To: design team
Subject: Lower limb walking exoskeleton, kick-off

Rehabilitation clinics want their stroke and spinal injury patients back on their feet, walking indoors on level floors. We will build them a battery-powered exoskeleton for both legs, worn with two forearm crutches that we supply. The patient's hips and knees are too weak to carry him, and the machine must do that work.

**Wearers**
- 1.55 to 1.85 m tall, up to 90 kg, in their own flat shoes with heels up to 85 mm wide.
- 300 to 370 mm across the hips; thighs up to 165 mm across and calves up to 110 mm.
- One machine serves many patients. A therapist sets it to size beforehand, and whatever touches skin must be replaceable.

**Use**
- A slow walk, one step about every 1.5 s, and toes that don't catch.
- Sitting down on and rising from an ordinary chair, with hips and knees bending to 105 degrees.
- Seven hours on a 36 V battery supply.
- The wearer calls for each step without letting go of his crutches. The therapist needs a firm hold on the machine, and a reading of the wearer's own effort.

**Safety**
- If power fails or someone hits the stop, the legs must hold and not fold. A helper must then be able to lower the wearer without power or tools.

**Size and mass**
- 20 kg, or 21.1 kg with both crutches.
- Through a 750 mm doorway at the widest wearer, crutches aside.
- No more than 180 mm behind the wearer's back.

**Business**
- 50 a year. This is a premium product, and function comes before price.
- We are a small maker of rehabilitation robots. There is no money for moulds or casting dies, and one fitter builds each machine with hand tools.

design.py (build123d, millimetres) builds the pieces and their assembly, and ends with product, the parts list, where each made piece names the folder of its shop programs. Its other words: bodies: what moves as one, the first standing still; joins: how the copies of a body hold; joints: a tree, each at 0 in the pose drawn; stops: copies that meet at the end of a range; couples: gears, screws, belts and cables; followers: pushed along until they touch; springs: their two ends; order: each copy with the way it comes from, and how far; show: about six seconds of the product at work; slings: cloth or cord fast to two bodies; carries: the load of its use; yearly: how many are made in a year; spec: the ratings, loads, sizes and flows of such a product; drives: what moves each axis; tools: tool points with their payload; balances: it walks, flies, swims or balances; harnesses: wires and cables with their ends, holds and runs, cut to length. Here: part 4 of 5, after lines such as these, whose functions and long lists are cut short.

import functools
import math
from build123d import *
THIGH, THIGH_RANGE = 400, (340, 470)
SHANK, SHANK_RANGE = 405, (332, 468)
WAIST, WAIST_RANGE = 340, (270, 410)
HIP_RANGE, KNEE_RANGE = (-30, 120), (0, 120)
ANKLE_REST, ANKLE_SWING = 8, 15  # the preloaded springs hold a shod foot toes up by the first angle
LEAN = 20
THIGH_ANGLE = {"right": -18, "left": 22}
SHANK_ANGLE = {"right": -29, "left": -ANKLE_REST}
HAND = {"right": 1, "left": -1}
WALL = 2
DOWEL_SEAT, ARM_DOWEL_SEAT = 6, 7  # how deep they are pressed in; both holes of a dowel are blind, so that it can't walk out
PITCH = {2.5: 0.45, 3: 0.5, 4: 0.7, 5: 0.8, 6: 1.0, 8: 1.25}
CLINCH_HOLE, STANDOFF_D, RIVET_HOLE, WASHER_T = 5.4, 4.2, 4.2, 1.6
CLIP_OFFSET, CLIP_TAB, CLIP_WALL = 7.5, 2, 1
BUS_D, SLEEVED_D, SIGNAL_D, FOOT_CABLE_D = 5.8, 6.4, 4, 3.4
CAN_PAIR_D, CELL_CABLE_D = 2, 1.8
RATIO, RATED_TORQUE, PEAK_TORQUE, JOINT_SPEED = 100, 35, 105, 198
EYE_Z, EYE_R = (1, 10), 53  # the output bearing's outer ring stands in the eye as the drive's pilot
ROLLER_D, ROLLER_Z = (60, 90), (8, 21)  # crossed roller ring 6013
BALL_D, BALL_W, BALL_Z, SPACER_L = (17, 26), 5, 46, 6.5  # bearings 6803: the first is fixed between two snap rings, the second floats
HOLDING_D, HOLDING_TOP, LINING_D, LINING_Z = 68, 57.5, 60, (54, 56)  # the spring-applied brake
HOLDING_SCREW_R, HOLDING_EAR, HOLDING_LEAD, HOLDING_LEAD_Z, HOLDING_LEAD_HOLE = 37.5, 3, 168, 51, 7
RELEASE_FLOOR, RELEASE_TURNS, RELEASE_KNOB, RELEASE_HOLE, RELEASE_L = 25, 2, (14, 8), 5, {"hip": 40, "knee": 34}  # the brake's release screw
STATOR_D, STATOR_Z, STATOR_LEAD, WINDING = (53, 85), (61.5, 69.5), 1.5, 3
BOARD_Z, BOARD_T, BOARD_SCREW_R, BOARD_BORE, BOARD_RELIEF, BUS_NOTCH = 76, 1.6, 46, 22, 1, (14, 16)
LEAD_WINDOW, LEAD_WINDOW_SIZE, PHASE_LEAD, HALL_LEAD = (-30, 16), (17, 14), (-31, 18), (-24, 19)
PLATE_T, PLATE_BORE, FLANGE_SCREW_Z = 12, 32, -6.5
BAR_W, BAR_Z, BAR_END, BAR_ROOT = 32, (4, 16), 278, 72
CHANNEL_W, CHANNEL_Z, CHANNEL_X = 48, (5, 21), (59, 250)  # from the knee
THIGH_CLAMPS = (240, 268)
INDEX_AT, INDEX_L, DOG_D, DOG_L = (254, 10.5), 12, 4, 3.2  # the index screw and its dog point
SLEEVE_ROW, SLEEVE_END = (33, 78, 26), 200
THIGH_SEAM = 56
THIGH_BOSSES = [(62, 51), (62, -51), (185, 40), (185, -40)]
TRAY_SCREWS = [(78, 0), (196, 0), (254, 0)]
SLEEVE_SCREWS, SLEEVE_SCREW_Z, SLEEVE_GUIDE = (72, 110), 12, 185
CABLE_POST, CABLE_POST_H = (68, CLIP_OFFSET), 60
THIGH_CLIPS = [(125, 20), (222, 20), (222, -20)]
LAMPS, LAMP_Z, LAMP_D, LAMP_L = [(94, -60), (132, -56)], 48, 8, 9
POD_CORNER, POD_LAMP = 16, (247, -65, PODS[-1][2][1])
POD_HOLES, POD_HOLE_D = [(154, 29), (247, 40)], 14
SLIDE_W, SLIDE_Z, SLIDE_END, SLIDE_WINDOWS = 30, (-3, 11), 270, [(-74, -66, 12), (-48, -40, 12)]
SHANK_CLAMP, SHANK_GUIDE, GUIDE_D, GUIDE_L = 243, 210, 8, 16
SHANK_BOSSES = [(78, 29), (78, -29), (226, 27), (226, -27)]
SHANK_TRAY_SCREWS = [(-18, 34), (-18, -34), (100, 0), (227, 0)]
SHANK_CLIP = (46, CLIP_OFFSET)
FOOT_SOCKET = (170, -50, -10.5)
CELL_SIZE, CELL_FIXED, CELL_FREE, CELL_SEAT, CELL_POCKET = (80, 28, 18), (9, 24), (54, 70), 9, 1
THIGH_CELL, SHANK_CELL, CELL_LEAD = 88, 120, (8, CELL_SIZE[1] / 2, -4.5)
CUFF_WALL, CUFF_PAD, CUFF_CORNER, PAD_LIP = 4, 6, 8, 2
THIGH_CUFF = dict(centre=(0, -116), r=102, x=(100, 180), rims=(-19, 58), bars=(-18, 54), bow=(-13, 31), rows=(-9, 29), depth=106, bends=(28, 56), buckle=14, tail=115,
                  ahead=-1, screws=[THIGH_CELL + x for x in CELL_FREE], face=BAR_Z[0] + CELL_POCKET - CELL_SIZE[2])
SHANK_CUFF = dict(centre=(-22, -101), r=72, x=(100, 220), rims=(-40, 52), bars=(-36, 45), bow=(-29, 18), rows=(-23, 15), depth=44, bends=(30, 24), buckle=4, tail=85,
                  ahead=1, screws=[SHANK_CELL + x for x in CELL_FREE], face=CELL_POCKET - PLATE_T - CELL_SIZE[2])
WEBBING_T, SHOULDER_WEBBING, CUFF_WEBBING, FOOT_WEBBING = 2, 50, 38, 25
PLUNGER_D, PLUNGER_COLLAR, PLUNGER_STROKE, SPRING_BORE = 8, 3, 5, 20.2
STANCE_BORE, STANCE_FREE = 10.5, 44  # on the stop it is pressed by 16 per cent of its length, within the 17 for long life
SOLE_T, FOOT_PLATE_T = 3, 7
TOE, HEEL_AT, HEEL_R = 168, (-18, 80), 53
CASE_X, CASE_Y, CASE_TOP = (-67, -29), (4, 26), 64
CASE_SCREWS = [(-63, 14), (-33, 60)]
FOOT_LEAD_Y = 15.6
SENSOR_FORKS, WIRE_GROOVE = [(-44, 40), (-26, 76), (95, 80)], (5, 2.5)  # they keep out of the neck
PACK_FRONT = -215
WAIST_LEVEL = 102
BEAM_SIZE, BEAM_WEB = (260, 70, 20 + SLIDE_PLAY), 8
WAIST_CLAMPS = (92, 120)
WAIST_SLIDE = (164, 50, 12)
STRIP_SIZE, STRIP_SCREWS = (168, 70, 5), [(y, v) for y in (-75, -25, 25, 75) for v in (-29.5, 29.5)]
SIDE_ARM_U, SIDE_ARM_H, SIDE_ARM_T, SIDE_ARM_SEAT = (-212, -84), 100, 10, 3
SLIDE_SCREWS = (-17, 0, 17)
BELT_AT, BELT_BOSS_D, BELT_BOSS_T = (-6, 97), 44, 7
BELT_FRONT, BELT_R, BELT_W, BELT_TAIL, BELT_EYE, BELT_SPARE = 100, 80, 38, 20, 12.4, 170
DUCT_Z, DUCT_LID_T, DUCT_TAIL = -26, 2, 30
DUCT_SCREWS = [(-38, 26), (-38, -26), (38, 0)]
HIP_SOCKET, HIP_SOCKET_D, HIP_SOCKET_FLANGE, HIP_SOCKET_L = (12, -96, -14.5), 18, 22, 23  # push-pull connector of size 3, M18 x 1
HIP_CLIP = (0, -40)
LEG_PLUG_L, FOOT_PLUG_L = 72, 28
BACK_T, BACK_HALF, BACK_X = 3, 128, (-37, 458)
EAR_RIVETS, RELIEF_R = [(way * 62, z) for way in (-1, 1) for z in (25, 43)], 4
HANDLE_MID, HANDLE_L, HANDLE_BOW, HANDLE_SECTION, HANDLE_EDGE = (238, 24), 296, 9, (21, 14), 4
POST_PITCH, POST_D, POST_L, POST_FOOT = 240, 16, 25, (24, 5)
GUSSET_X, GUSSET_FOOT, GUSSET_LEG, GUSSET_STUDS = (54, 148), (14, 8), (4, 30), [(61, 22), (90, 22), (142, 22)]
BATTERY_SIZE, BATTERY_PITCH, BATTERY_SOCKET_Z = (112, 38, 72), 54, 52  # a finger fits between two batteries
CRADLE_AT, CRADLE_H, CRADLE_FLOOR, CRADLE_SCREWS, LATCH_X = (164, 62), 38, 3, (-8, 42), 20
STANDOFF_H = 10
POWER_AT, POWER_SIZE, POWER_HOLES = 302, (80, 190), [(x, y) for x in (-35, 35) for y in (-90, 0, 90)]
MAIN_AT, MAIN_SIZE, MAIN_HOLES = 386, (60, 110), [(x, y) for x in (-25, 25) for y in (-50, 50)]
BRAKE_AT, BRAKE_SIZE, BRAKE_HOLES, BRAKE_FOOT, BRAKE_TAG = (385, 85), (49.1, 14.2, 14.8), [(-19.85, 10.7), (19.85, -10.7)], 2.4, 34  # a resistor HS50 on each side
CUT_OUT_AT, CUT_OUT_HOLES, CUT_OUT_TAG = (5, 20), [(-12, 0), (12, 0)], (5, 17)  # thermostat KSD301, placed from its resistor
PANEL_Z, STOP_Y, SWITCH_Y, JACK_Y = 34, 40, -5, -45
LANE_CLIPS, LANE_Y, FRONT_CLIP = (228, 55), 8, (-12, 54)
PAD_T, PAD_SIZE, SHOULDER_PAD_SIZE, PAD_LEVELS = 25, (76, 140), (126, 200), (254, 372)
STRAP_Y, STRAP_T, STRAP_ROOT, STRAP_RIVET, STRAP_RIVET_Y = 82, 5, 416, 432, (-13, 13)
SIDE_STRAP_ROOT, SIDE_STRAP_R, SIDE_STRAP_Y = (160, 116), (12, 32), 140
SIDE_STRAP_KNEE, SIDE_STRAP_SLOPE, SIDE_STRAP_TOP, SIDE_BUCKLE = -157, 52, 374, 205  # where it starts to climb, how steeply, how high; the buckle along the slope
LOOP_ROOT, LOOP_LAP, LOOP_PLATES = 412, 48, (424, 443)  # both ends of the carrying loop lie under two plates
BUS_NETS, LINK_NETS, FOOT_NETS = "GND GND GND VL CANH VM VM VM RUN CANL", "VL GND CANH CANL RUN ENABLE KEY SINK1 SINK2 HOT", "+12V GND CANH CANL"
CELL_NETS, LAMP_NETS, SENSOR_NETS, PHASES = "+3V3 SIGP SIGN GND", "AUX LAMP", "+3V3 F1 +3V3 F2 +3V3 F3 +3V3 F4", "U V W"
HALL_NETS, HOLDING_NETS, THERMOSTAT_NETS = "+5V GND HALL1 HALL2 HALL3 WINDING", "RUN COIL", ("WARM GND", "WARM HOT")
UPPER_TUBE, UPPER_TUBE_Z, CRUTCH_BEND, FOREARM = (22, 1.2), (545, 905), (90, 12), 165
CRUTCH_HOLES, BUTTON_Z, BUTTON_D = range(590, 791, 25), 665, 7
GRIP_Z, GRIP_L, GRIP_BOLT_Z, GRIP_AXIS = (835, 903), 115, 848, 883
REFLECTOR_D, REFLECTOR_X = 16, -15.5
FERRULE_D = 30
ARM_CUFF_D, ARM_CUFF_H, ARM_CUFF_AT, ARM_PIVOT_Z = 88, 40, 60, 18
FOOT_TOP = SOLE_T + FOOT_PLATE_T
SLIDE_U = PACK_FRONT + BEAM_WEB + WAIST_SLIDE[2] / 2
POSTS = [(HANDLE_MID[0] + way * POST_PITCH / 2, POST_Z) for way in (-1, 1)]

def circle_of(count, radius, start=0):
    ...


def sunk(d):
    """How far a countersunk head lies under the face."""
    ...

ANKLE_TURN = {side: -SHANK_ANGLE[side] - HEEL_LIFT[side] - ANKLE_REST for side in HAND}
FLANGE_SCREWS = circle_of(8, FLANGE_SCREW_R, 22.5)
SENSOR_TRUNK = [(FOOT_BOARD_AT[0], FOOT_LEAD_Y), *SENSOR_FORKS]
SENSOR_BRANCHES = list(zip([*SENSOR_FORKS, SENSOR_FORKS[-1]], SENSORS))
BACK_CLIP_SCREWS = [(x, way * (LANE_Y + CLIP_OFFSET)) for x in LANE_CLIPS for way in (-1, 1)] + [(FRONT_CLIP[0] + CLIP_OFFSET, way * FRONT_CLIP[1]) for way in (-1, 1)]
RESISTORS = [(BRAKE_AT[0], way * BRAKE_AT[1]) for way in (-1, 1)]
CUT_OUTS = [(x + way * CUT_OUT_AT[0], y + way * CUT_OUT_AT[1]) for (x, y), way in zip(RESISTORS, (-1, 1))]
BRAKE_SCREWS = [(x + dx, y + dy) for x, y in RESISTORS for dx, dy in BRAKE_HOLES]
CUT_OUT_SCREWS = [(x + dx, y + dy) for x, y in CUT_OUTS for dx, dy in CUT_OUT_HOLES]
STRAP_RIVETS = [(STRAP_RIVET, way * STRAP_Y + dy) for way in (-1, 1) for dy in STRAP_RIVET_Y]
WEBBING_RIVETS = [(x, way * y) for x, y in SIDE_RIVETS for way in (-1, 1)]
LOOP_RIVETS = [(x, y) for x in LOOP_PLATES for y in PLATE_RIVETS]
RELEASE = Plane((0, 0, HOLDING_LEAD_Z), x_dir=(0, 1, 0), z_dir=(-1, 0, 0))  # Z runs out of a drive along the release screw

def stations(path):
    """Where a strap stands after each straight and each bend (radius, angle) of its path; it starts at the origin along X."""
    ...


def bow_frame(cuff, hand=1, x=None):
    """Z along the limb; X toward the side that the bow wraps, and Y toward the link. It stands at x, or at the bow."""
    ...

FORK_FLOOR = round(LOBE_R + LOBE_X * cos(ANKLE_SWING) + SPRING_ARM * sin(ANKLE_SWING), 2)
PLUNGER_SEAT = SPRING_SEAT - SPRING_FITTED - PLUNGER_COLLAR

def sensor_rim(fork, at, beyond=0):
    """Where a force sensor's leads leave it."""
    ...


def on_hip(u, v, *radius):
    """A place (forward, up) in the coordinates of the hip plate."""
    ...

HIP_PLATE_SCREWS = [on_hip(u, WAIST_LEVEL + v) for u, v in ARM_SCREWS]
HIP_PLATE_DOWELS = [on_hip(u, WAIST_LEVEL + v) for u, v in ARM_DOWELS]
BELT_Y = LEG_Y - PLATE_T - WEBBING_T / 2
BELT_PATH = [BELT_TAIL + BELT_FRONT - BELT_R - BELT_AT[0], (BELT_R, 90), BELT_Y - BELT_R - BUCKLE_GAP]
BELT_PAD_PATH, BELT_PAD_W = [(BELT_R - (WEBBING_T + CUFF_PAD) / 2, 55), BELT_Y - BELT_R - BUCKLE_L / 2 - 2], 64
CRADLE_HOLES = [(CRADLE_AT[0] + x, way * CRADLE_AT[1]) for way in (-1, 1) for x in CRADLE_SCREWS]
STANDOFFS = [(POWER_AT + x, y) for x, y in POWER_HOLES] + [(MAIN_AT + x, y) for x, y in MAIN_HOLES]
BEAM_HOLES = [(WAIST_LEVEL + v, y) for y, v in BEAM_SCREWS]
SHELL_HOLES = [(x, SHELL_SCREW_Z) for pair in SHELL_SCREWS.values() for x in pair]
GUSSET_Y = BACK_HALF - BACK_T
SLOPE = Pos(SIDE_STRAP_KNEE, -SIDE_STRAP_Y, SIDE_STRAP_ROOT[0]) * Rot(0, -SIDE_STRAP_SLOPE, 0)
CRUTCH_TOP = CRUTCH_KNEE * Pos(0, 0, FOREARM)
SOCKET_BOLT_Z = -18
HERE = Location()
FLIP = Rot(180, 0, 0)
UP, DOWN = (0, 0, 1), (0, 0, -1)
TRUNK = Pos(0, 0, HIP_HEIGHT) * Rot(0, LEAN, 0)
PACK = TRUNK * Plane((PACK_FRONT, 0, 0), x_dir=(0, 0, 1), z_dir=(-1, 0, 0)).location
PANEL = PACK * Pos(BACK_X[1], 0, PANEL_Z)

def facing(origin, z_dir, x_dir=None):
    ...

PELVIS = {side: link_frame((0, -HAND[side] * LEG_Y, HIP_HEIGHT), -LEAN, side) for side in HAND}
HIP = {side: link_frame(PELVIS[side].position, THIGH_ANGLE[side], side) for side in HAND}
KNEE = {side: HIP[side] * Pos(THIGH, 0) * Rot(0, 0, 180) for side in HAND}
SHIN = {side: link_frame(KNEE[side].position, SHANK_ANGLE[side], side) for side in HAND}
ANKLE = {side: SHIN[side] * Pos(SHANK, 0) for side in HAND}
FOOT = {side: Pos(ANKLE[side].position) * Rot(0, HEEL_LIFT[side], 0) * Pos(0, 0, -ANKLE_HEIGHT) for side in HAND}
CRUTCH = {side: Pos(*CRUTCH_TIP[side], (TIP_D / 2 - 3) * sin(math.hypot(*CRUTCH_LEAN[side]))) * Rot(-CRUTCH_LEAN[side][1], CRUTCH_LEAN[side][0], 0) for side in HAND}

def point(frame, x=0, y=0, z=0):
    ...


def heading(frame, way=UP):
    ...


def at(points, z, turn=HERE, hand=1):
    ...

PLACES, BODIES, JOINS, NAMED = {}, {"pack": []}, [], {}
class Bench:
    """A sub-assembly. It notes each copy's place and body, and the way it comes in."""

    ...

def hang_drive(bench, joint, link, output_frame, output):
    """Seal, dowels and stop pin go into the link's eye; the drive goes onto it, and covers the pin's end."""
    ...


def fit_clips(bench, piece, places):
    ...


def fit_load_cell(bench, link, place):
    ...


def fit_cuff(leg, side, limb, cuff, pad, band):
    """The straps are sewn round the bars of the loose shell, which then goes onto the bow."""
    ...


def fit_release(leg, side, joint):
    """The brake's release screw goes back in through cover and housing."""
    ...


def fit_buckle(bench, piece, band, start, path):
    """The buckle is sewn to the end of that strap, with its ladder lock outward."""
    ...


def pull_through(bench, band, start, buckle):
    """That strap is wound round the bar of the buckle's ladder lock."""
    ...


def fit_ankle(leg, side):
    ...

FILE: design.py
def build_leg(side):
    hand, title = HAND[side], side.title()
    named = NAMED[side] = {}
    pelvis, upper, lower, shank = (f"{side} {body}" for body in ("pelvis", "upper thigh", "lower thigh", "upper shank"))

    leg = Bench(f"{side} leg", upper, HIP[side])
    named["upper link"] = leg.put("Upper thigh link")
    hang_drive(leg, f"{side} hip", named["upper link"], PELVIS[side], pelvis)
    leg.put("Cable post", Pos(*CABLE_POST, BAR_Z[1]))
    named["post clip"], = fit_clips(leg, "Bus clip", [Pos(*CABLE_POST, BAR_Z[1] + CABLE_POST_H)])

    knee = Bench(lower, lower, KNEE[side])
    named["lower link"] = knee.put("Lower thigh link")
    hang_drive(knee, f"{side} knee", named["lower link"], SHIN[side], shank)
    named["thigh clips"] = fit_clips(knee, "Bus clip", [Pos(x, y, CHANNEL_Z[1]) * Rot(0, 0, 180 * (y < 0)) for x, y in THIGH_CLIPS])
    leg.take(knee)
    leg.put("Lock plate", Pos(sum(THIGH_CLAMPS) / 2, 0, CHANNEL_Z[1]))
    named["thigh clamps"] = leg.put_all("Cap screw M8x25", [Pos(x, 0, BAR_Z[0]) * FLIP for x in THIGH_CLAMPS])
    named["index"] = leg.put("Index screw", Pos(*INDEX_AT, BAR_Z[1] + DOG_L - INDEX_L) * FLIP, DOWN, 30, f"{side} thigh index")
    named["thigh cell"] = fit_load_cell(leg, named["upper link"], Pos(THIGH_CELL, 0, BAR_Z[0] + CELL_POCKET))

    leg.on(shank, SHIN[side])
    named["shank link"] = leg.put(f"{title} shank link", way=DOWN)
    leg.put_all("Cap screw M5x16", at(FLANGE_SCREWS, FLANGE_SCREW_Z, FLIP))
    named["shank cell"] = fit_load_cell(leg, named["shank link"], Pos(SHANK_CELL, 0, CELL_POCKET - PLATE_T))
    named["shank clip"], = fit_clips(leg, "Signal clip", at([SHANK_CLIP], -PLATE_T, FLIP * Rot(0, 0, 90 + 90 * hand), hand))
    tray = Bench(f"{side} shank tray", shank, SHIN[side])
    tray.put(f"{title} shank tray")
    socket = facing((FOOT_SOCKET[0], hand * FOOT_SOCKET[1], FOOT_SOCKET[2]), (0, -hand, 0))
    named["foot socket"], = tray.put_all("Sensor socket", [socket])
    tray.put("Panel nut M8", socket * Pos(0, 0, -WALL) * FLIP)
    tray.round_corner((0, 24 * hand, 0), (0, 0, 40))
    leg.take(tray, DOWN)
    leg.put_all("Button screw M3x8", at(SHANK_TRAY_SCREWS, -PLATE_T - WALL, FLIP))

    leg.on(lower, KNEE[side])
    leg.put("Knee cover")
    leg.put_all("Countersunk screw M3x16", [facing((x, way * (SLEEVE_ROW[0] - sunk(3)), SLEEVE_SCREW_Z), (0, way, 0)) for x in SLEEVE_SCREWS for way in (-1, 1)])

    tray = Bench(f"{side} thigh tray", upper, HIP[side])
    shell = named["thigh tray"] = tray.put(f"{title} thigh tray")
    named["lamps"] = tray.put_all("Lamp", [facing((x, hand * y, LAMP_Z), (0, -hand, 0)) for x, y in LAMPS] + at([POD_LAMP[:2]], POD_LAMP[2], hand=hand), join=(shell, "glue"))
    leg.on(upper, HIP[side])
    leg.take(tray, DOWN)
    leg.put_all("Button screw M4x10", at(TRAY_SCREWS, EYE_Z[0], FLIP))

    plate = Bench(f"{side} hip plate", pelvis, PELVIS[side])
    named["hip plate"] = plate.put(f"{title} hip plate")
    plate.put_all("Belt boss", at([on_hip(*BELT_AT)], -BELT_BOSS_T, hand=hand), join=(named["hip plate"], "press"))
    leg.on(pelvis, PELVIS[side])
    leg.take(plate, DOWN)
    leg.put_all("Cap screw M5x16", at(FLANGE_SCREWS, FLANGE_SCREW_Z, FLIP))
    leg.put_all("Dowel 4x12", at(HIP_PLATE_DOWELS, -ARM_DOWEL_SEAT, hand=hand), join=(named["hip plate"], "press"))
    named["hip clip"], = fit_clips(leg, "Leg cable clip", at([HIP_CLIP], -PLATE_T, FLIP * Rot(0, 0, 90), hand))
    duct = Bench(f"{side} hip duct", pelvis, PELVIS[side])
    duct.put(f"{title} hip duct")
    named["leg socket"], = duct.put_all("Leg socket", [leg_socket(side)])
    duct.put_all("Leg socket nut", [leg_socket(side) * Pos(0, 0, -WALL) * FLIP])
    duct.round_corner((0, HIP_SOCKET_L * hand, 0), (0, 0, -40))
    leg.take(duct, DOWN)
    leg.put("Hip lid", Pos(0, 0, DUCT_Z - DUCT_LID_T) if hand > 0 else Pos(0, 0, DUCT_Z) * FLIP, DOWN)
    leg.put_all("Button screw M3x20", at(DUCT_SCREWS, DUCT_Z - DUCT_LID_T, FLIP))

    cover = Bench(f"{side} thigh cover", upper, HIP[side])
    shell = cover.put("Thigh cover")
    cover.put_all("Insert M3", at(THIGH_BOSSES, THIGH_SEAM, FLIP), join=(shell, "press"))
    leg.on(upper, HIP[side])
    leg.take(cover)
    leg.put_all("Button screw M3x8", at(THIGH_BOSSES, THIGH_SEAM - 3, FLIP), travel=250)
    fit_release(leg, side, "hip")
    fit_cuff(leg, side, "thigh", THIGH_CUFF, "Thigh pad", "Thigh")

    leg.on(shank, SHIN[side])
    fit_ankle(leg, side)
    leg.put("Washer M8", Pos(SHANK_GUIDE, 0, SLIDE_Z[0] + GUIDE_L - WASHER_T))
    named["guide"] = leg.put("Guide screw", Pos(SHANK_GUIDE, 0, SLIDE_Z[0]))
    clamp = Bench(f"{side} shank clamp", f"{side} shank clamp", SHIN[side] * Pos(SHANK_CLAMP, 0, SLIDE_Z[1]))
    named["shank clamp"] = clamp.put("Clamp screw")
    clamp.put("Index collar", way=DOWN, join=(named["shank clamp"], "glue"))
    leg.take(clamp)
    cover = Bench(f"{side} shank cover", shank, SHIN[side])
    shell = cover.put("Shank cover")
    cover.put_all("Insert M3", at(SHANK_BOSSES, 0, FLIP), join=(shell, "press"))
    leg.take(cover)
    leg.put_all("Button screw M3x8", at(SHANK_BOSSES, -3, FLIP))
    fit_cuff(leg, side, "shank", SHANK_CUFF, "Shin pad", "Calf")
    named["foot plug"], = leg.put_all("Sensor plug", [socket])
    leg.on(lower, KNEE[side])
    fit_release(leg, side, "knee")
    leg.on(f"{side} foot", FOOT[side])
    outer_face = CASE_Y[0] - DUCT_LID_T
    leg.put("Heel lid", facing((0, CASE_Y[0] if hand > 0 else -outer_face, 0), (0, -1, 0), (1, 0, 0)), (0, -hand, 0))
    leg.put_all("Tapping screw", [facing((x, hand * outer_face, z), (0, -hand, 0)) for x, z in CASE_SCREWS])
    return leg


def leg_socket(side):
    return facing((HIP_SOCKET[0], HAND[side] * HIP_SOCKET[1], HIP_SOCKET[2]), (0, -HAND[side], 0))


def on_flanges(points, y, way=1):
    """On both side flanges, facing outward, or inward with way -1."""
    return [facing((x, side * y, z), (0, side * way, 0), (side, 0, 0)) for side in (-1, 1) for x, z in points]


def build_robot():
    bench = Bench("robot", "pack", PACK)
    named = NAMED["pack"] = {}
    plate = named["plate"] = bench.put("Back plate")
    bench.put_all("Ear rivet 4x6", [facing((BACK_X[1], y, z), (1, 0, 0), (0, 1, 0)) for y, z in EAR_RIVETS])
    bench.put_all("Standoff", at(STANDOFFS, 0), DOWN, join=(plate, "press"))
    bench.put_all("Clinch nut", on_flanges(SHELL_HOLES, BACK_HALF - BACK_T, -1), join=(plate, "press"))
    bench.put_all("Clinch stud", on_flanges(GUSSET_STUDS, BACK_HALF, -1), travel=20, join=(plate, "press"))

    bench.on("pack", TRUNK)
    for side, hand in HAND.items():
        shoulder = bench.lay("Shoulder strap", facing((PACK_FRONT + STRAP_T / 2, -hand * STRAP_Y, STRAP_ROOT), (0, -1, 0), UP))
        chest = bench.lay(f"{side.title()} chest strap")
        JOINS.append([chest, shoulder, "sew"])
        place = Pos(0, (1 - hand) * SIDE_STRAP_Y) * SLOPE * Pos(SIDE_BUCKLE, 0) * Rot(0, 180, 0) * Rot(90 - 90 * hand, 0, 0)
        buckle = bench.put("Harness buckle", place, heading(place, (1, 0, 0)), 12, join=(chest, "sew"))
        pull_through(bench, f"{side.title()} side strap", HERE, buckle)
    bench.on("pack", PACK)
    bench.lay("Carrying loop", facing((LOOP_ROOT, 0, -WEBBING_T / 2), (0, -1, 0), (1, 0, 0)))
    side_plates = [(SIDE_STRAP_ROOT[0], way * SIDE_STRAP_ROOT[1]) for way in (-1, 1)]
    bench.put_all("Strap plate", at([(x, 0) for x in LOOP_PLATES], -2 * WEBBING_T, FLIP * Rot(0, 0, 90)) + at(side_plates, -WEBBING_T, FLIP))
    bench.put_all("Large washer M4", at(STRAP_RIVETS, -STRAP_T, FLIP))
    for size, rivets in (("4x9", STRAP_RIVETS), ("4x8", LOOP_RIVETS), ("4x6", WEBBING_RIVETS)):
        bench.put_all(f"Rivet {size}", at(rivets, BACK_T))

    named["beam"] = bench.put("Pelvis beam", facing((WAIST_LEVEL, 0, 0), DOWN, (0, 1, 0)), DOWN)
    for side, hand in HAND.items():
        bench.put(f"{side.title()} back gusset", way=(0, hand, 0), travel=20)
    bench.put_all("Button screw M5x12", at([(x, y) for x, y in BEAM_HOLES if not y], BACK_T))
    bench.put_all("Cap screw M5x20", at([(x, y) for x, y in BEAM_HOLES if y], BACK_T + GUSSET_FOOT[1]))
    bench.put_all("Nut M5", on_flanges(GUSSET_STUDS, GUSSET_Y - GUSSET_LEG[0], -1))
    bench.put_all("Handle post", on_flanges(POSTS, BACK_HALF))
    bench.put_all("Handle", [place * Rot(0, 0, 180) for place in on_flanges([HANDLE_MID], BACK_HALF + POST_L)])
    bench.put_all("Cap screw M5x40", on_flanges(POSTS[:1], GUSSET_Y - GUSSET_LEG[0], -1), travel=45)
    bench.put_all("Cap screw M5x35", on_flanges(POSTS[1:], GUSSET_Y, -1), travel=45)
    cradles = [Pos(CRADLE_AT[0], way * CRADLE_AT[1], BACK_T) for way in (-1, 1)]
    for side, place in zip(HAND, cradles):
        cradle = Bench(f"{side} cradle", "pack", PACK * place)
        shell = cradle.put("Battery cradle")
        cradle.put_all("Insert M4", [Pos(x, 0) * FLIP for x in CRADLE_SCREWS] + [Pos(LATCH_X, 0, CRADLE_FLOOR + BATTERY_SIZE[2])], join=(shell, "press"))
        bench.take(cradle)
    bench.put_all("Button screw M4x10", at(CRADLE_HOLES, 0, FLIP))
    named["power"] = bench.put("Power board", Pos(POWER_AT, 0, STANDOFF_H))
    named["main"] = bench.put("Main board", Pos(MAIN_AT, 0, STANDOFF_H))
    bench.put_all("Button screw M3x8", at(STANDOFFS, STANDOFF_H + BOARD_T))
    lane = [Pos(x, y, BACK_T) * Rot(0, 0, 180 * (y < 0)) for x, y in BACK_CLIP_SCREWS[:-2]]
    named["clips"] = bench.put_all("Leg cable clip", lane + at(BACK_CLIP_SCREWS[-2:], 0, FLIP * Rot(0, 0, -90)), travel=60)
    named["resistors"] = bench.put_all("Brake resistor", at(RESISTORS, BACK_T), travel=100)
    named["cut-outs"] = bench.put_all("Thermal cut-out", at(CUT_OUTS, BACK_T), travel=100)
    for screws, head, nut in ((BACK_CLIP_SCREWS[:-2], 0, CLIP_TAB), (BACK_CLIP_SCREWS[-2:], CLIP_TAB, 0), (BRAKE_SCREWS, 0, BRAKE_FOOT), (CUT_OUT_SCREWS, 0, 1)):  # heads toward the wearer
        bench.put_all("Button screw M3x10", at(screws, -head, FLIP))
        bench.put_all("Lock nut M3", at(screws, BACK_T + nut), travel=60)

    bench.on("pack", PANEL * facing((0, 0, 0), (1, 0, 0), (0, 1, 0)))
    named["stop"] = bench.put("Stop button", Pos(STOP_Y, 0))
    bench.put_all("Stop button nut", [Pos(STOP_Y, 0, -BACK_T) * FLIP], travel=40)
    named["switch"] = bench.put("Power switch", Pos(SWITCH_Y, 0), join=(plate, "snap"))
    named["jack"] = bench.put("Charging socket", Pos(JACK_Y, 0))
    bench.put_all("Panel nut M8", [Pos(JACK_Y, 0, -BACK_T) * FLIP])

    for side, hand in HAND.items():
        leg = build_leg(side)
        arm = Bench(f"{side} pelvis arm", f"{side} pelvis", PELVIS[side] * Pos(-WAIST_LEVEL, 0) * Rot(0, 0, 90 - 90 * hand))
        side_arm = arm.put("Side arm")
        NAMED[side]["waist slide"] = arm.put("Waist slide", facing((0, SLIDE_U - WAIST_SLIDE[2] / 2, SIDE_ARM_SEAT), (0, 1, 0), DOWN), DOWN, join=(side_arm, "glue"))
        arm.put_all("Countersunk screw M6x20", [Pos(v, SLIDE_U, SIDE_ARM_T - sunk(6)) for v in SLIDE_SCREWS])
        bench.on("pack", TRUNK)
        bench.take(arm, (0, -hand, 0), 160)
        clamps = [facing((SLIDE_U + WAIST_SLIDE[2] / 2, -hand * y, WAIST_LEVEL), (1, 0, 0)) for y in WAIST_CLAMPS]
        bench.put_all("Washer M6", clamps)
        NAMED[side]["waist clamps"] = bench.put_all("Button screw M6x20", [place * Pos(0, 0, WASHER_T) for place in clamps])
        bench.take(leg)
        bench.round_corner((0, 6 * hand, 0), (300, 0, 0))
        bench.on(f"{side} pelvis", PELVIS[side])
        bench.put_all("Large washer M6", at(HIP_PLATE_SCREWS, SIDE_ARM_T, hand=hand))
        bench.put_all("Button screw M6x20", at(HIP_PLATE_SCREWS, SIDE_ARM_T + WASHER_T, hand=hand))
        NAMED[side]["leg plug"], = bench.put_all("Leg plug", [leg_socket(side)], join=(NAMED[side]["leg socket"], "snap"))
        start = PELVIS[side].inverse() * TRUNK * Pos(BELT_AT[0] - BELT_TAIL, -hand * BELT_Y, BELT_AT[1]) * Rot(90 - 90 * hand, 0, 0)
        if hand > 0:
            belt, belt_buckle = fit_buckle(bench, "Belt buckle", "Belt buckle strap", start, BELT_PATH)
            pad = start * stations([BELT_PATH[0], (BELT_R, 90 - BELT_PAD_PATH[0][1])])[-1] * Pos(0, (WEBBING_T + CUFF_PAD) / 2)
            bench.put("Belt pad", pad, heading(pad, (0, 1, 0)), 30, join=(belt, "glue"))
        else:
            pull_through(bench, "Waist belt", start, belt_buckle)
        for k, piece in enumerate(("Washer M6", "Large washer M6", "Button screw M6x14")):
            bench.put_all(piece, at([on_hip(*BELT_AT)], -PLATE_T - k * WASHER_T, FLIP, hand))

    bench.on("pack", PACK)
    named["batteries"] = bench.put_all("Battery", [place * Pos(0, way * BATTERY_PITCH / 2, CRADLE_FLOOR) for place in cradles for way in (-1, 1)], travel=100)
    bars = [place * Pos(LATCH_X, 0, CRADLE_FLOOR + BATTERY_SIZE[2]) for place in cradles]
    bench.put_all("Battery bar", bars)
    bench.put_all("Thumb screw", [place * Pos(0, 0, BACK_T) for place in bars])
    for piece in ("Pack base", "Pack hood", "Battery door"):
        bench.put(piece, travel=130)
    bench.put_all("Button screw M4x8", on_flanges(SHELL_HOLES, BACK_HALF + WALL))

    face = facing((WAIST_LEVEL, 0, -BEAM_SIZE[2]), DOWN, (0, 1, 0))
    strip = bench.put("Waist strip", face, DOWN)
    bench.put_all("Countersunk screw M4x12", [face * Pos(*screw, STRIP_SIZE[2] - sunk(4)) for screw in STRIP_SCREWS])
    bench.put("Back pad", Pos(WAIST_LEVEL, 0, -BEAM_SIZE[2] - STRIP_SIZE[2] - PAD_T), DOWN, join=(strip, "glue"))
    under = bench.put_all("Back pad", [Pos(x, 0, -PAD_T) for x in PAD_LEVELS], DOWN, join=(plate, "glue"))
    bench.put("Back pad", Pos(PAD_LEVELS[0], 0, -2 * PAD_T), DOWN, join=(under[0], "glue"))
    bench.put("Shoulder pad", Pos(PAD_LEVELS[1] + (SHOULDER_PAD_SIZE[0] - PAD_SIZE[0]) / 2, 0, -2 * PAD_T), DOWN, join=(under[1], "glue"))

    for side in HAND:
        bench.on("pack", HERE)
        bench.take(build_crutch(side), (0, -HAND[side], 0))
    return bench.steps


def build_crutch(side):
    bench = Bench(f"{side} crutch", "pack", CRUTCH[side])
    tube = bench.put("Upper crutch tube")
    grip = bench.put("Crutch grip", way=DOWN, travel=400)
    bench.put_all("Thumb switch", [facing((GRIP_L, 0, GRIP_AXIS), (1, 0, 0), UP)], join=(grip, "snap"))
    bench.put_all("Reflector", [facing((REFLECTOR_X, 0, GRIP_AXIS), (-1, 0, 0))], join=(grip, "glue"))
    bench.put("Crutch collar", Pos(0, 0, UPPER_TUBE_Z[0]), DOWN, join=(tube, "glue"))
    bench.put_all("Cuff socket", [CRUTCH_TOP], travel=50)
    bench.put_all("Forearm cuff", [CRUTCH_TOP * Pos(0, 0, ARM_PIVOT_Z)], travel=50)
    bolts = [place * Rot(90, 0, 0) for place in (Pos(0, 0, GRIP_BOLT_Z), CRUTCH_TOP * Pos(0, 0, SOCKET_BOLT_Z), CRUTCH_TOP * Pos(0, 0, ARM_PIVOT_Z))]
    bench.put_all("Button screw M5x35", [bolt * Pos(0, 0, FERRULE_D / 2 - 1) for bolt in bolts], travel=45)
    bench.put_all("Lock nut M5", [bolt * FLIP * Pos(0, 0, FERRULE_D / 2 - 1) for bolt in bolts])
    foot = Bench(f"{side} crutch foot", "pack", CRUTCH[side])
    tube = foot.put("Lower crutch tube")
    foot.put("Snap button", Pos(0, 0, BUTTON_Z), join=(tube, "snap"))
    foot.put("Crutch tip", way=DOWN, join=(tube, "press"))
    bench.take(foot, DOWN, 220)
    return bench


ORDER = build_robot()


# ======== Wiring
# Rails: four batteries of 36 V, each behind a 10 A fuse and an ideal diode, feed the power board.
#   VM, 36 V, goes to the motor bridges: 11 A a leg at rated power and 29 A for a second, behind a 20 A blade fuse, over three pins and three wires each way.
#     Two switches in series cut it, one worked by the stop button (net RUN) and one by the main board (ENABLE).
#     What the motors give back, 185 W a joint at most, can't pass the diodes: above 46 V two choppers burn it, each 380 W for seconds in a resistor of its own, behind a 10 A fuse.
#     Either one holds both knees. The main board watches each fuse, resistor and switch (SINK1, SINK2) and the resistors' thermostats (HOT), which carry no load:
#     on a fault it ends the move and halts. Suppressor diodes on the power board and on each servo board conduct from 50 V.
#   RUN, 36 V, 1 A, comes through the stop button and feeds the four holding brakes. Their springs shut them when it drops, or when a servo board loses VM or its logic.
#     A helper then frees each joint by the knob on its cover. At the start each drive tries its brake, and refuses to walk if it was left open.
#   VL, 36 V, 1 A, keeps the logic alive. The power switch starts it; while ENABLE is high it holds itself, and the switch (KEY) only asks for a halt.
#     Each servo board makes 12 V for its gates; lamps and foot board get theirs (AUX) through a self-resetting fuse and a resistor.
# Each motor hangs on the servo board on its own back (J3), and so do its Hall sensors and thermistor (J7) and its brake (J8). The board carries both encoders.
# The bus goes from the power board through a leg cable, the hollow hip (J1) and the thigh loop (J2) to the knee.
# The hip's board reads the thigh's load cell (J4) and drives the lamps (J5); the knee's serves the shank's load cell and the foot board (J6).
# The thumb switches in the crutches and the therapist's tablet reach the main board by Bluetooth, and its buzzer announces each move.

BUS_WIRES = {"GND": ("AWG18 PTFE flex black", 6.7), "VM": ("AWG18 PTFE flex red", 6.7), "VL": ("AWG26 PTFE flex orange", 0.3), "RUN": ("AWG26 PTFE flex blue", 0.4)}
LEG_CONTACT = dict(amps=12, mm2=1)  # the 1.3 mm contacts of a push-pull connector of size 3, whose cups take AWG18
FOOT_COLOURS, CELL_COLOURS = ("brown", "blue", "white", "black"), ("red", "green", "white", "black")
ALONG, ACROSS = (1, 0, 0), (0, 1, 0)


def end(on, by, frame, place, out, row=None, **more):
    return {"on": on, "by": by, "at": point(frame, *place), "out": heading(frame, out), **({"row": heading(frame, row)} if row else {}), **more}


def port(board, ref, **more):
    return {"board": board, "ref": ref, **more}


def place_of(copy):
    piece, _, count = copy.rpartition("-")
    return PLACES[piece][int(count) - 1]


def clip(copy, d):
    return {"by": copy, "at": point(place_of(copy), 0, -CLIP_OFFSET, d / 2 + CLIP_WALL), "along": heading(place_of(copy), ALONG)}


def way(frame, *points, hand=1):
    return [point(frame, x, hand * y, z) for x, y, z in points]


def wires(nets, a, b, kinds, first=1):
    return [[net, f"{a}.{first + k}", f"{b}.{1 + k}", *kind] for k, (net, kind) in enumerate(zip(nets.split(), kinds))]


def coloured(size, colours, amps):
    return [(f"{size} {colour}", amps) for colour in colours]


def cable(kind, d, nets, a, b, colours, amps, first=1):
    return {"kind": kind, "d": d, "from": a, "to": b, "cores": [[net, str(first + k), str(1 + k), colour, amps] for k, (net, colour) in enumerate(zip(nets.split(), colours))]}


def bus(a, b, rail="VM"):
    """Single wires for power, and a twisted pair for CAN."""
    pins = list(enumerate(BUS_NETS.split(), 1))
    pair = [[net, str(pin), str(pin), "yellow" if net == "CANH" else "green", 0.05] for pin, net in pins if net not in BUS_WIRES]
    return dict(wires=[[net.replace("VM", rail), f"{a}.{pin}", f"{b}.{pin}", *BUS_WIRES[net]] for pin, net in pins if net in BUS_WIRES],
                cables=[{"kind": "2x0.08 twisted pair robot cable", "d": CAN_PAIR_D, "from": a, "to": b, "cores": pair}])


def bus_port(board, ref, **more):
    return port(board, ref, amps=8.5, **more)  # Micro-Fit contacts for AWG18


def cell_cable(first=1):
    return cable("4x0.05 screened robot cable", CELL_CABLE_D, CELL_NETS, "board", "cell", CELL_COLOURS, 0.01, first)


def harness(name, after, ends, runs, holds=None, **conductors):
    return {"name": name.capitalize(), "after": after, "ends": ends, "holds": holds or {}, "runs": runs, **conductors}


def cell_end(copy):
    return end(copy, "lead", place_of(copy), CELL_LEAD, ACROSS, ALONG, pitch=0.9)


def drive_leads(joint):
    n = NAMED[joint]
    frame, winding = place_of(n["stator"]), STATOR_Z[1] + WINDING
    ends = {"motor": end(n["stator"], "lead", frame, (*PHASE_LEAD, winding), UP, (-1, 0, 0), pitch=3.5), "board": port(n["board"], "J3")}
    yield harness(f"{joint} motor", n["board"], ends, [["motor", 17, "board"]], wires=wires(PHASES, "motor", "board", coloured("AWG18 silicone", ("yellow", "green", "blue"), 5.6)))
    ends = {"halls": end(n["stator"], "lead", frame, (*HALL_LEAD, winding), UP, ACROSS, pitch=0.8), "board": port(n["board"], "J7")}
    yield harness(f"{joint} Hall sensors", n["board"], ends, [["halls", 22, "board"]],
                  wires=wires(HALL_NETS, "halls", "board", coloured("AWG30 PTFE", ("red", "black", "yellow", "green", "blue", "white"), 0.02)))
    frame *= Rot(0, 0, HOLDING_LEAD)
    ends = {"brake": end(n["brake"], "lead", frame, (HOLDING_D / 2, 0, HOLDING_LEAD_Z), ALONG, ACROSS, pitch=1), "board": port(n["board"], "J8")}
    yield harness(f"{joint} brake", n["board"], ends, [["brake", 50, *way(frame, (44, 0, HOLDING_LEAD_Z), (48, 0, 60), (48.5, 0, BOARD_Z)), "board"]],
                  wires=wires(HOLDING_NETS, "brake", "board", coloured("AWG26 PTFE", ("red", "black"), 0.3)))

def leg_harnesses(side):
    n, hand, pack = NAMED[side], HAND[side], NAMED["pack"]
    hip, knee, thigh, shin, foot = NAMED[f"{side} hip"]["board"], NAMED[f"{side} knee"]["board"], HIP[side], SHIN[side], FOOT[side]
    socket = place_of(n["leg socket"])
    top, low, front = pack["clips"][hand < 0::2]
    yield harness(
        f"{side} leg cable", n["leg plug"],
        {"power": bus_port(pack["power"], "J5" if hand > 0 else "J6"),
         "plug": end(n["leg socket"], "push-pull 10", socket, (0, 0, LEG_PLUG_L), UP, drawn=n["leg plug"], **LEG_CONTACT)},
        [{"via": ["power", 31, "top", 113, "middle", 61, "low", 100, *way(PACK, (18, -10, 6), (-6, -26, -1), hand=hand), "front",
                  190, *way(PACK, (-22, -95, -9), (-30, -140, -10), (-20, -176, -20), hand=hand), "plug"], "cover": "braid"}],
        {"top": clip(top, SLEEVED_D), "low": clip(low, SLEEVED_D), "front": clip(front, SLEEVED_D),
         "middle": {"by": "tape", "on": pack["plate"], "at": point(PACK, 115, -hand * LANE_Y, BACK_T + SLEEVED_D / 2), "along": heading(PACK, ALONG)}},
        **bus("power", "plug", f"VM{side[0].upper()}>VM"))

    cups = {str(k + 1): point(socket, x, y, -HIP_SOCKET_L) for k, (x, y) in enumerate(circle_of(10, 4.5))}
    yield harness(
        f"{side} hip", f"@{side} hip duct",
        {"socket": end(n["leg socket"], "solder", socket, (0, 0, -HIP_SOCKET_L), DOWN, pins=cups, **LEG_CONTACT), "board": bus_port(hip, "J1", fitted_in_place=True)},
        [["socket", 34, "clip"], ["top", 26, "board"],
         {"via": ["clip", 185, *way(PELVIS[side], (3, -14, -13), (0, -2, 0), hand=hand), *way(thigh, (0, 0, 14), (0, 0, 74), (3, 0, 86), (16, 3, 90), (28, 14, 87)), "top"], "cover": "braid"}],
        {"clip": clip(n["hip clip"], SLEEVED_D), "top": clip(*NAMED[f"{side} hip"]["clips"], SLEEVED_D)}, **bus("socket", "board"))

    near, far, back = n["thigh clips"]
    yield harness(
        f"{side} thigh loop", n["thigh clamps"][0], {"hip": bus_port(hip, "J2"), "knee": bus_port(knee, "J2")},
        [["hip", 31, "post", 258, *way(thigh, (150, 0, 72), (218, 2, 65), (237, 7, 45), (218, 12, 26)), "back",
          80, *way(KNEE[side], (255, 0, 25)), "far", 97, "near", 110, *way(KNEE[side], (108, 13, 33), (56, 0, 66), (49, 0, 76)), "knee"]],
        {"post": clip(n["post clip"], BUS_D), "back": clip(back, BUS_D), "far": clip(far, BUS_D), "near": clip(near, BUS_D)}, **bus("hip", "knee"))

    yield harness(
        f"{side} thigh load cell", f"@{side} thigh tray", {"board": port(hip, "J4"), "cell": cell_end(n["thigh cell"])},
        [["board", 112, *way(thigh, (60, 22, 75), (66, 34, 48), (59, 39, 18)), "floor", 41, *way(thigh, (92, 37, 5), (96, 26, 2)), "cell"]],
        {"floor": {"by": "tape", "on": n["thigh tray"], "at": point(thigh, 78, 41, BAR_Z[0] + 1), "along": heading(thigh, ALONG)}},
        cables=[cell_cable()])

    lamps = {f"lamp{k}": end(copy, "solder" if k <= len(LAMPS) else "lead", place_of(copy), (0, 0, -LAMP_L), DOWN, ALONG, pitch=2.5) for k, copy in enumerate(n["lamps"], 1)}
    chain = ["board", *lamps]
    yield harness(
        f"{side} lamps", f"@{side} thigh tray", {"board": port(hip, "J5"), **lamps},
        [["board", 85 if hand > 0 else 120, *way(thigh, (62, -15, 74), (84, -17, 56)), *way(thigh, (94, -34, LAMP_Z), hand=hand), "lamp1"],
         ["lamp1", 55, *way(thigh, (113, -36, LAMP_Z), hand=hand), "lamp2"],
         ["lamp2", 40, *way(thigh, (129, -40, 38), hand=hand), "wall", 125, *way(thigh, (160, -54, 31), (180, -53, 33), (215, -52, 33), (238, -60, 34), hand=hand), "lamp3"]],
        {"wall": {"by": "glue", "on": n["thigh tray"], "at": point(thigh, 143, -hand * 47.5, POD_HOLES[0][1]), "along": heading(thigh, ALONG)}},
        wires=[wire for a, b in zip(chain, chain[1:]) for wire in wires(LAMP_NETS, a, b, coloured("AWG28 PTFE", ("red", "violet"), 0.05))])

    yield harness(
        f"{side} knee", n["shank clip"],
        {"board": port(knee, "J6", fitted_in_place=True), "cell": cell_end(n["shank cell"]),
         "socket": end(n["foot socket"], "solder", place_of(n["foot socket"]), (0, 0, -8), DOWN, ALONG, pitch=1.5)},
        [["board", 180, *way(KNEE[side], (20, -15, 84), (11, -7, 90), (2, -1, 86), (0, 0, 74), (0, 0, 14)), *way(shin, (2, 0, 0), (15, 0, -13)), "clip", 20, "fork"],
         ["fork", 82, *way(shin, (88, 12, -16), (106, 26, -16), (122, 28, -16)), "cell"],
         ["fork", 130, *way(shin, (90, -18, -15), (110, -27, -11), (158, -27, -8), hand=hand), "socket"]],
        {"clip": clip(n["shank clip"], SIGNAL_D), "fork": {"at": point(shin, 66, 0, -15), "along": heading(shin, ALONG)}},
        cables=[cable("4x0.05 twisted pair robot cable", CAN_PAIR_D, FOOT_NETS.replace("+12V", "AUX>+12V"), "board", "socket", FOOT_COLOURS, 0.05), cell_cable(5)])

    yield harness(
        f"{side} foot cable", n["foot plug"],
        {"plug": end(n["foot socket"], "M8 4", place_of(n["foot socket"]), (0, 0, FOOT_PLUG_L), UP, drawn=n["foot plug"]), "board": port(n["foot board"], "J1", fitted_in_place=True)},
        [["plug", 370, *way(shin, (195, -112, -9), (260, -130, -10), (330, -90, -13), hand=hand), "grommet", 14, "board"]],
        {"grommet": {"by": n["grommet"], "at": point(place_of(n["grommet"]), z=3), "along": heading(foot)}},
        cables=[cable("4x0.14 twisted pair robot cable", FOOT_CABLE_D, FOOT_NETS, "plug", "board", FOOT_COLOURS, 0.05)])

    groove = SOLE_T + WIRE_GROOVE[1] / 2
    ends, holds, runs, conductors = {"board": port(n["foot board"], "J2")}, {}, [["board", 40, point(foot, SENSOR_TRUNK[0][0] + 1, hand * (FOOT_LEAD_Y + 6), groove), "fork1", 43, "fork2", 126, "fork3"]], []
    for k, (before, (x, y)) in enumerate(zip(SENSOR_TRUNK, SENSOR_FORKS), 1):
        holds[f"fork{k}"] = {"by": "glue", "on": n["foot plate"], "at": point(foot, x, hand * y, groove), "along": heading(foot, (x - before[0], hand * (y - before[1]), 0))}
    for k, (copy, (fork, middle)) in enumerate(zip(n["sensors"], SENSOR_BRANCHES), 1):
        x, y = sensor_rim(fork, middle)
        out = (x - middle[0], hand * (y - middle[1]), 0)
        ends[f"sensor{k}"] = end(copy, "lead", foot, (x, hand * y, SOLE_T + 0.4), out, (out[1], -out[0], 0), pitch=1)
        runs.append([f"fork{SENSOR_FORKS.index(fork) + 1}", round(math.dist(fork, (x, y)) + 4), f"sensor{k}"])
        conductors += wires(f"+3V3 F{k}", "board", f"sensor{k}", coloured("AWG30 PTFE", ("red", "white"), 0.001), 2 * k - 1)
    yield harness(f"{side} sole", n["sensors"][0], ends, runs, holds, wires=conductors)


def pack_harnesses():
    n = NAMED["pack"]
    for k, copy in enumerate(n["batteries"], 1):
        ends = {"battery": end(copy, "XT30", place_of(copy), (BATTERY_SIZE[0] / 2 + 1, 0, BATTERY_SOCKET_Z), ALONG, ACROSS), "board": port(n["power"], f"J{k}", keyed="alike, so that any battery may go on any port")}
        yield harness(f"battery lead {k}", copy, ends, [["battery", 66, "board"]], wires=wires(f"GND BAT{k}", "battery", "board", coloured("AWG16 silicone", ("black", "red"), 5)))
    for name, ref, nets, depth, amps in (("stop", "J7", "VSTOP RUN", 32, 0.8), ("switch", "J8", "KEY GND", 17.1, 0.01), ("jack", "J9", "CHARGE GND", 13, 2)):
        ends = {name: end(n[name], "solder", place_of(n[name]), (0, 0, -depth), DOWN, ALONG, pitch=5), "board": port(n["power"], ref)}
        yield harness(f"{name} lead", "Panel nut M8-1", ends, [{"via": [name, round(147 - depth), "board"], "cover": "twisted"}],
                      wires=wires(nets, name, "board", coloured("AWG22" if amps > 1 else "AWG26", ("red", "black"), amps)))
    for k, (resistor, cut_out, loop) in enumerate(zip(n["resistors"], n["cut-outs"], THERMOSTAT_NETS), 1):
        tags = {name: end(resistor, "solder", place_of(resistor), (x, 0, BRAKE_SIZE[2] / 2), UP) for name, x in (("near", -BRAKE_TAG), ("far", BRAKE_TAG))}
        tags |= {name: end(cut_out, "solder", place_of(cut_out), (x, 0, CUT_OUT_TAG[1]), UP) for name, x in (("in", -CUT_OUT_TAG[0]), ("out", CUT_OUT_TAG[0]))}
        kinds = coloured("AWG18 PTFE", ("red", "white"), 8.2) + coloured("AWG22 PTFE", ("blue", "blue"), 0.01)
        yield harness(f"brake lead {k}", "Panel nut M8-1", {"board": port(n["power"], f"J{10 + k}"), **tags}, [["board", length, tag] for tag, length in zip(tags, (50, 115, 80, 92))],
                      wires=[[net, f"board.{pin}", f"{tag}.1", *kind] for pin, (net, tag, kind) in enumerate(zip(f"VDUMP{k} DUMP{k} {loop}".split(), tags, kinds), 1)])
    yield harness("main board link", "Panel nut M8-1", {"power": port(n["power"], "J10"), "main": port(n["main"], "J1")}, [["power", 70, "main"]],
                  wires=wires(LINK_NETS, "power", "main", coloured("AWG26 silicone", ("orange", "black", "yellow", "green", "blue", "white", "grey", "brown", "violet", "red"), 0.1)))


HARNESSES = [*pack_harnesses(), *(one for side in HAND for one in (*drive_leads(f"{side} hip"), *drive_leads(f"{side} knee"), *leg_harnesses(side)))]


# ======== Joints

JOINTS, STOPS, COUPLES, DRIVES, FOLLOWERS = [], [], [], [], []
UNLOCKED = 4 * 360  # four turns lift the index screw or the clamp screw's collar out of its hole


def add_joint(name, kind, on, moves, frame, axis, limits, drawn, stops, **more):
    """limits and drawn count from the upright pose; stops are the pairs that meet at the two ends."""
    span = [limit - drawn for limit in limits]
    JOINTS.append({"name": name, "type": kind, "on": on, "moves": moves, "at": point(frame), "axis": axis, "range": span, **more})
    STOPS.extend({"joint": name, "at": end, "between": pair} for end, pair in zip(span, stops))


def add_drive(joint, case, frame, axis, ratio):
    named, rotor = NAMED[joint], f"{joint} rotor"
    JOINTS.append({"name": rotor, "type": "hinge", "on": case, "moves": rotor, "at": point(frame, z=BALL_Z + BALL_W), "axis": axis})
    COUPLES.append({"follows": rotor, "drive": joint, "ratio": ratio, "between": [named["wave"], named["flexspline"]], "unit": True})
    DRIVES.append({"joint": joint, "by": [named["stator"], named["rotor"]], "rated": RATED_TORQUE, "peak": PEAK_TORQUE, "speed": JOINT_SPEED, "brake": True})
    release, screw, pair = f"{joint} brake release", place_of(named["release"]), [named["release"], named["brake"]]
    add_joint(release, "screw", case, release, screw * Pos(0, 0, 4), heading(screw), (-360 * RELEASE_TURNS, 0), 0, [pair], pitch=PITCH[4], holds_by=pair)


def add_lock(name, on, screw, d, work):
    JOINTS.append({"name": name, "type": "screw", "on": on, "moves": name, "at": point(place_of(screw)), "axis": heading(place_of(screw)),
                   "pitch": PITCH[d], "range": [0, UNLOCKED], "holds_by": [screw, work]})
    return {name: UNLOCKED}


def add_plungers(side):
    n = NAMED[side]
    for body, (plunger, lift) in n["plungers"].items():
        frame = place_of(plunger) * Pos(0, 0, (FORK_FLOOR + PLUNGER_SEAT) / 2 - lift)
        add_joint(body, "slide", f"{side} foot", body, frame, heading(frame), (0, PLUNGER_STROKE), lift, [[plunger, n["bracket"]], [plunger, n["foot plate"]]])
        FOLLOWERS.append({"joint": body, "between": [plunger, n["shank slide"]], "toward": -1})


def add_leg_joints(side):
    n, hip, knee = NAMED[side], f"{side} hip", f"{side} knee"
    pelvis, upper, lower, shank, slide, foot = (f"{side} {body}" for body in ("pelvis", "upper thigh", "lower thigh", "upper shank", "lower shank", "foot"))
    forward, backward, bearing = [0, -1, 0], [0, 1, 0], Pos(0, 0, sum(ROLLER_Z) / 2)
    raised = {hip: 80 - THIGH_ANGLE[side], knee: 60 - THIGH_ANGLE[side] + SHANK_ANGLE[side]}  # lengths are set, and the ankle swings fully, with the foot off the floor
    add_joint(f"{side} waist width", "slide", "pack", pelvis, TRUNK * Pos(SLIDE_U, -HAND[side] * WAIST_CLAMPS[0], WAIST_LEVEL), [0, -HAND[side], 0],
              [w / 2 for w in WAIST_RANGE], WAIST / 2, [[n["waist slide"], screw] for screw in n["waist clamps"][::-1]], holds_by=[n["waist slide"], NAMED["pack"]["beam"]])
    add_joint(hip, "hinge", pelvis, upper, HIP[side] * bearing, forward, HIP_RANGE, THIGH_ANGLE[side] + LEAN, 2 * [[NAMED[hip]["pin"], n["hip plate"]]])
    add_drive(hip, upper, HIP[side], forward, RATIO)
    add_joint(f"{side} thigh length", "slide", upper, lower, HIP[side] * Pos(THIGH_CLAMPS[0], 0, BAR_Z[1]), heading(HIP[side], (1, 0, 0)),
              THIGH_RANGE, THIGH, [[n["lower link"], screw] for screw in n["thigh clamps"][::-1]], holds_by=[n["lower link"], n["upper link"]],
              after=raised | add_lock(f"{side} thigh index", upper, n["index"], 6, n["lower link"]))
    add_joint(knee, "hinge", lower, shank, KNEE[side] * bearing, backward, KNEE_RANGE, THIGH_ANGLE[side] - SHANK_ANGLE[side], 2 * [[NAMED[knee]["pin"], n["shank link"]]])
    add_drive(knee, lower, KNEE[side], backward, -RATIO)
    add_joint(f"{side} shank length", "slide", shank, slide, SHIN[side] * Pos(SHANK_CLAMP, 0), heading(SHIN[side], (1, 0, 0)),
              SHANK_RANGE, SHANK, [[n["shank slide"], stop] for stop in (n["shank clamp"], n["guide"])], holds_by=[n["shank slide"], n["shank link"]],
              after=raised | add_lock(f"{side} shank clamp", shank, n["shank clamp"], 8, n["shank slide"]))
    add_joint(f"{side} ankle", "hinge", slide, foot, ANKLE[side], forward, (-ANKLE_SWING, ANKLE_SWING), ANKLE_TURN[side], 2 * [[n["shank slide"], n["bracket"]]],
              holds_by=[n["plungers"][f"{side} front plunger"][0], n["shank slide"]], after=raised)
    add_plungers(side)


for leg_side in HAND:
    add_leg_joints(leg_side)


def stride(seconds, right, left):
    """One moment of the gait: for each leg the thigh's angle ahead of plumb, the knee's flexion and the ankle's toes-up angle."""
    move = {}
    for side, (thigh, knee, ankle) in zip(HAND, (right, left)):
        move[f"{side} hip"] = thigh - THIGH_ANGLE[side]
        move[f"{side} knee"] = knee - THIGH_ANGLE[side] + SHANK_ANGLE[side]
        move[f"{side} ankle"] = ankle - ANKLE_REST - ANKLE_TURN[side]
    return {"move": move, "seconds": seconds}


TRAILING, LIFTED, PASSING, HIGH, LEADING = (-18, 11, 16), (-12, 55, 22), (25, 75, 20), (60, 75, 8), (22, 30, 8)
LOADED, STANDING, PUSHING = (20, 34, 14), (16, 36, 21), (-4, 20, 22)
SHOW = [stride(0.7, LIFTED, LOADED), stride(0.7, PASSING, STANDING), stride(0.7, HIGH, PUSHING), stride(0.9, LEADING, TRAILING),
        stride(0.7, LOADED, LIFTED), stride(0.7, STANDING, PASSING), stride(0.7, PUSHING, HIGH), stride(0.9, TRAILING, LEADING)]


def in_cuff(frame, cuff, side):
    return point(frame * bow_frame(cuff, HAND[side]))


def wearers_leg(side):
    """What thigh, shank and shod foot of a wearer of 90 kg weigh, and where they are carried."""
    return [("thigh bow", in_cuff(HIP[side], THIGH_CUFF, side), 9), ("shank bow", in_cuff(SHIN[side], SHANK_CUFF, side), 4.2),
            ("foot plate", point(FOOT[side], 55, HAND[side] * HEEL_AT[1], FOOT_TOP), 1.9)]


CUFF_LOADS = [{"on": NAMED["right"][f"{limb} bow"], "newtons": round(1000 * PEAK_TORQUE / (sum(cuff["screws"]) / 2)),
               "way": heading(frame, (0, cuff["ahead"], 0)), "at": point(frame * bow_frame(cuff), cuff["r"])}
              for limb, cuff, frame in (("thigh", THIGH_CUFF, HIP["right"]), ("shank", SHANK_CUFF, SHIN["right"]))]

# ======== The product

BLACK, GLOSS, SATIN, GREY = "#17181b anodised aluminium", "#0e0f12 paint", "#272c30 paint", "#3a4248 paint"
NYLON, WEBBING, FOAM, SILVER, DARK_STEEL = "black plastic", "black fabric", "black foam", "aluminium", "blackened steel"
HARD_ALUMINIUM, ALUMINIUM, SHEET = "aluminium 7075-T6", "aluminium 6061-T6", "aluminium 5052-H32"
MOTOR = "frameless brushless motor 85 x 14, 36 V 200 W, 0.5 N m rated, 1.5 N m peak, 3300 rpm, with Hall sensors and thermistor"
BRAKE = "spring-applied hollow brake 68 x 32 x 12, 1.3 N m, 24 V 7 W to open and 2 W to stay open, with release screw"
STANCE_SPRING = f"die spring ISO 10243, extra heavy (yellow), 20 x {STANCE_FREE} free, 149 N/mm"
REDUCER = "strain wave reducer set CSD-25-100"
ROLLER_BEARING = "crossed roller bearing CRBH 6013, 60 x 90 x 13"
LEG_CONNECTOR = "push-pull connector size 3, 10 pins of 1.3 mm with solder cups for AWG18, 60 V 12 A a pin"
FOOT_CONNECTOR = "M8 sensor connector, 4 pins"


def thread(male, d, pitch, z0, z1, frame=HERE):
    return {"male": male, "d": d, "pitch": pitch, "from": point(frame, z=z0), "to": point(frame, z=z1)}


def made(material, finish, *names):
    return {name: {"folder": name.lower().replace(" ", "_"), "material": material, "finish": finish} for name in names}


def both(*names):
    return [f"{side.title()} {name}" for name in names for side in HAND]


def bought(name, finish, grams=None, **more):
    return {"bought": name, "finish": finish, **({"grams": grams} if grams else {}), **more}


def screws(kind, standard, finish, *sizes):
    return {f"{kind} screw {size}": bought(f"{standard} {size}", finish) for size in sizes}


PIECES = {
    **made(HARD_ALUMINIUM, BLACK, "Drive housing", "Output flange", "Upper thigh link", "Lower thigh link", "Shank slide", "Side arm", "Waist slide", "Pelvis beam",
           "Thigh bow", "Shank bow", *both("shank link", "hip plate", "foot plate", "back gusset")),
    **made(HARD_ALUMINIUM, SILVER, "Ankle bracket"),
    **made(ALUMINIUM, SILVER, "Cable tube", "Handle"),
    **made(ALUMINIUM, BLACK, "Tube mouth", "Belt boss", "Handle post", "Upper crutch tube", "Lower crutch tube"),
    **made(SHEET, BLACK, "Back plate", "Battery bar"),
    **made("alloy steel 42CrMo4", DARK_STEEL, "Input shaft", "Clamp disc", "Ankle pin", "Ankle plunger"),
    **made("steel C45", DARK_STEEL, "Rotor hub", "Bearing spacer", "Lock plate", "Index collar"),
    **made("stainless steel 304", "stainless steel", "Strap plate"),
    **made("PA6", NYLON, "Waist strip"),
    **made("phosphor bronze", "bronze", "Ankle bush"),
    **made("spring steel", "steel", "Ankle spring"),
    **made("PA12", GLOSS, "Thigh cover", "Knee cover", "Ankle cap", "Pack hood", "Battery door", *both("thigh tray")),
    **made("PA12", SATIN, "Shank cover", *both("shank tray")),
    **made("PA12", GREY, "Pack base"),
    **made("PA12", NYLON, "Battery cradle", "Crutch grip", "Cuff socket", "Forearm cuff", *both("thigh cuff", "shank cuff", "heel cup", "hip duct")),
    **made("ABS", NYLON, "Hip lid", "Heel lid", "Crutch collar"),
    **made("rubber", "black rubber", "Sole"),
    **made("foam", FOAM, "Thigh pad", "Shin pad", "Instep pad", "Belt pad", "Back pad", "Shoulder pad"),
    **made("fabric", WEBBING, "Thigh strap", "Calf strap", "Instep strap", "Waist belt", "Thigh buckle strap", "Calf buckle strap", "Instep buckle strap", "Belt buckle strap",
           "Shoulder strap", "Carrying loop", *both("side strap", "chest strap")),
    **made("FR4", "green plastic", "Servo board", "Power board", "Main board", "Foot board"),
    "Motor stator": bought(MOTOR, "copper", 250),
    "Motor rotor": bought(MOTOR, "nickel", 55),
    "Circular spline": bought(REDUCER, "steel", 130),
    "Flexspline": bought(REDUCER, "steel", 40),
    "Wave generator": bought(REDUCER, "steel", 70),
    "Output bearing inner ring": bought(ROLLER_BEARING, "steel", 120),
    "Output bearing outer ring": bought(ROLLER_BEARING, "steel", 170),
    "Input bearing inner ring": bought("BEARING 6803", "steel"),
    "Input bearing outer ring": bought("BEARING 6803", "steel"),
    "Circlip": bought("snap ring for bores SB 26 x 1.2, without lugs", DARK_STEEL, 1, material="spring steel", flexible=True),
    "Brake body": bought(BRAKE, "zinc steel", 170, threads=[thread(False, 4, PITCH[4], RELEASE_FLOOR, HOLDING_D / 2, RELEASE.location)]),
    **{f"{joint.title()} brake release": bought(BRAKE, DARK_STEEL, 6, threads=[thread(True, 4, PITCH[4], 0, 12)]) for joint in RELEASE_L},
    "Brake disc": bought(BRAKE, "dark grey plastic", 6),
    **{name: bought(STANCE_SPRING, "yellow paint", 45, material="spring steel") for name in ("Stance spring", "Pressed stance spring")},
    "Lip seal": bought("radial shaft seal 65 x 80 x 6 NBR", "black rubber", 14, material="rubber NBR"),
    "Motor encoder ring": bought("ferrite encoder ring 40 x 30 x 2.7, 56 poles on its face", "dark grey plastic", 7),
    "Output encoder ring": bought("diametric ring magnet 20 x 14 x 4, N52", "nickel", 5),
    "Load cell": bought("side-mounted single point load cell 80 x 28 x 18, 200 kg, for loads 120 off centre, 2 mV/V", SILVER, 88, threads=[thread(False, 5, 0.8, -CELL_SIZE[2], -1.5, Pos(x, 0)) for x in CELL_FREE]),
    "Force sensor": bought("force sensing resistor 18 mm with leads", "grey plastic", 0.5),
    "Lamp": bought("violet LED indicator 8 mm, 12 V 0.2 W, with leads", "#a45cff plastic", 2),
    "Battery": bought("lithium-ion battery 10S1P 36 V 2.6 Ah, 10 A, with protection board and thermistor", "#23324a plastic", 500),
    "Brake resistor": bought("aluminium housed resistor HS50, 5.6 ohm 50 W", "#c9a23a anodised aluminium", 32),
    "Thermal cut-out": bought("thermostat KSD301, opens at 60 C, 48 V 5 A", "nickel", 5),
    "Thumb switch": bought("Bluetooth remote with two keys and a coin cell, for a 22 mm bore", "dark grey plastic", 12),
    "Reflector": bought("self-adhesive reflector 16", "#a01c1c plastic", 0.5, material="acrylic"),
    "Stop button": bought("latching emergency stop button 16 mm, 1 NC, 48 V 1 A", "#b01818 plastic", 20, threads=[thread(True, 16, 1, 0, -12)]),
    "Stop button nut": bought("panel nut M16 x 1", NYLON, 1, threads=[thread(False, 16, 1, 0, 4)]),
    "Power switch": bought("SWITCH rocker", NYLON),
    "Charging socket": bought("JACK 5.5x2.1", "nickel"),
    "Panel nut M8": bought("panel nut M8 x 1", "nickel", 1, threads=[thread(False, 8, 1, 0, 3)]),
    "Leg socket": bought(f"socket of {LEG_CONNECTOR}", "chrome", 26, threads=[thread(True, HIP_SOCKET_D, 1, 0, -10)]),
    "Leg socket nut": bought("ring nut M18 x 1", "nickel", 3, threads=[thread(False, HIP_SOCKET_D, 1, 0, 3)]),
    "Leg plug": bought(f"plug of {LEG_CONNECTOR}", "chrome", 50),
    "Sensor socket": bought(f"socket of {FOOT_CONNECTOR}", "nickel", 4, threads=[thread(True, 8, 1, 0, -8), thread(True, 8, 1, 2, 8)]),
    "Sensor plug": bought(f"plug of {FOOT_CONNECTOR}", NYLON, 6, threads=[thread(False, 8, 1, 2, 8)]),
    "Grommet": bought("cable grommet with bend relief 3.4 x 7", "black rubber", 0.5, material="rubber"),
    "Bus clip": bought(f"nylon P-clip {BUS_D}", NYLON, 0.5, material="PA6"),
    "Leg cable clip": bought(f"nylon P-clip {SLEEVED_D}", NYLON, 0.5, material="PA6"),
    "Signal clip": bought(f"nylon P-clip {SIGNAL_D}", NYLON, 0.3, material="PA6"),
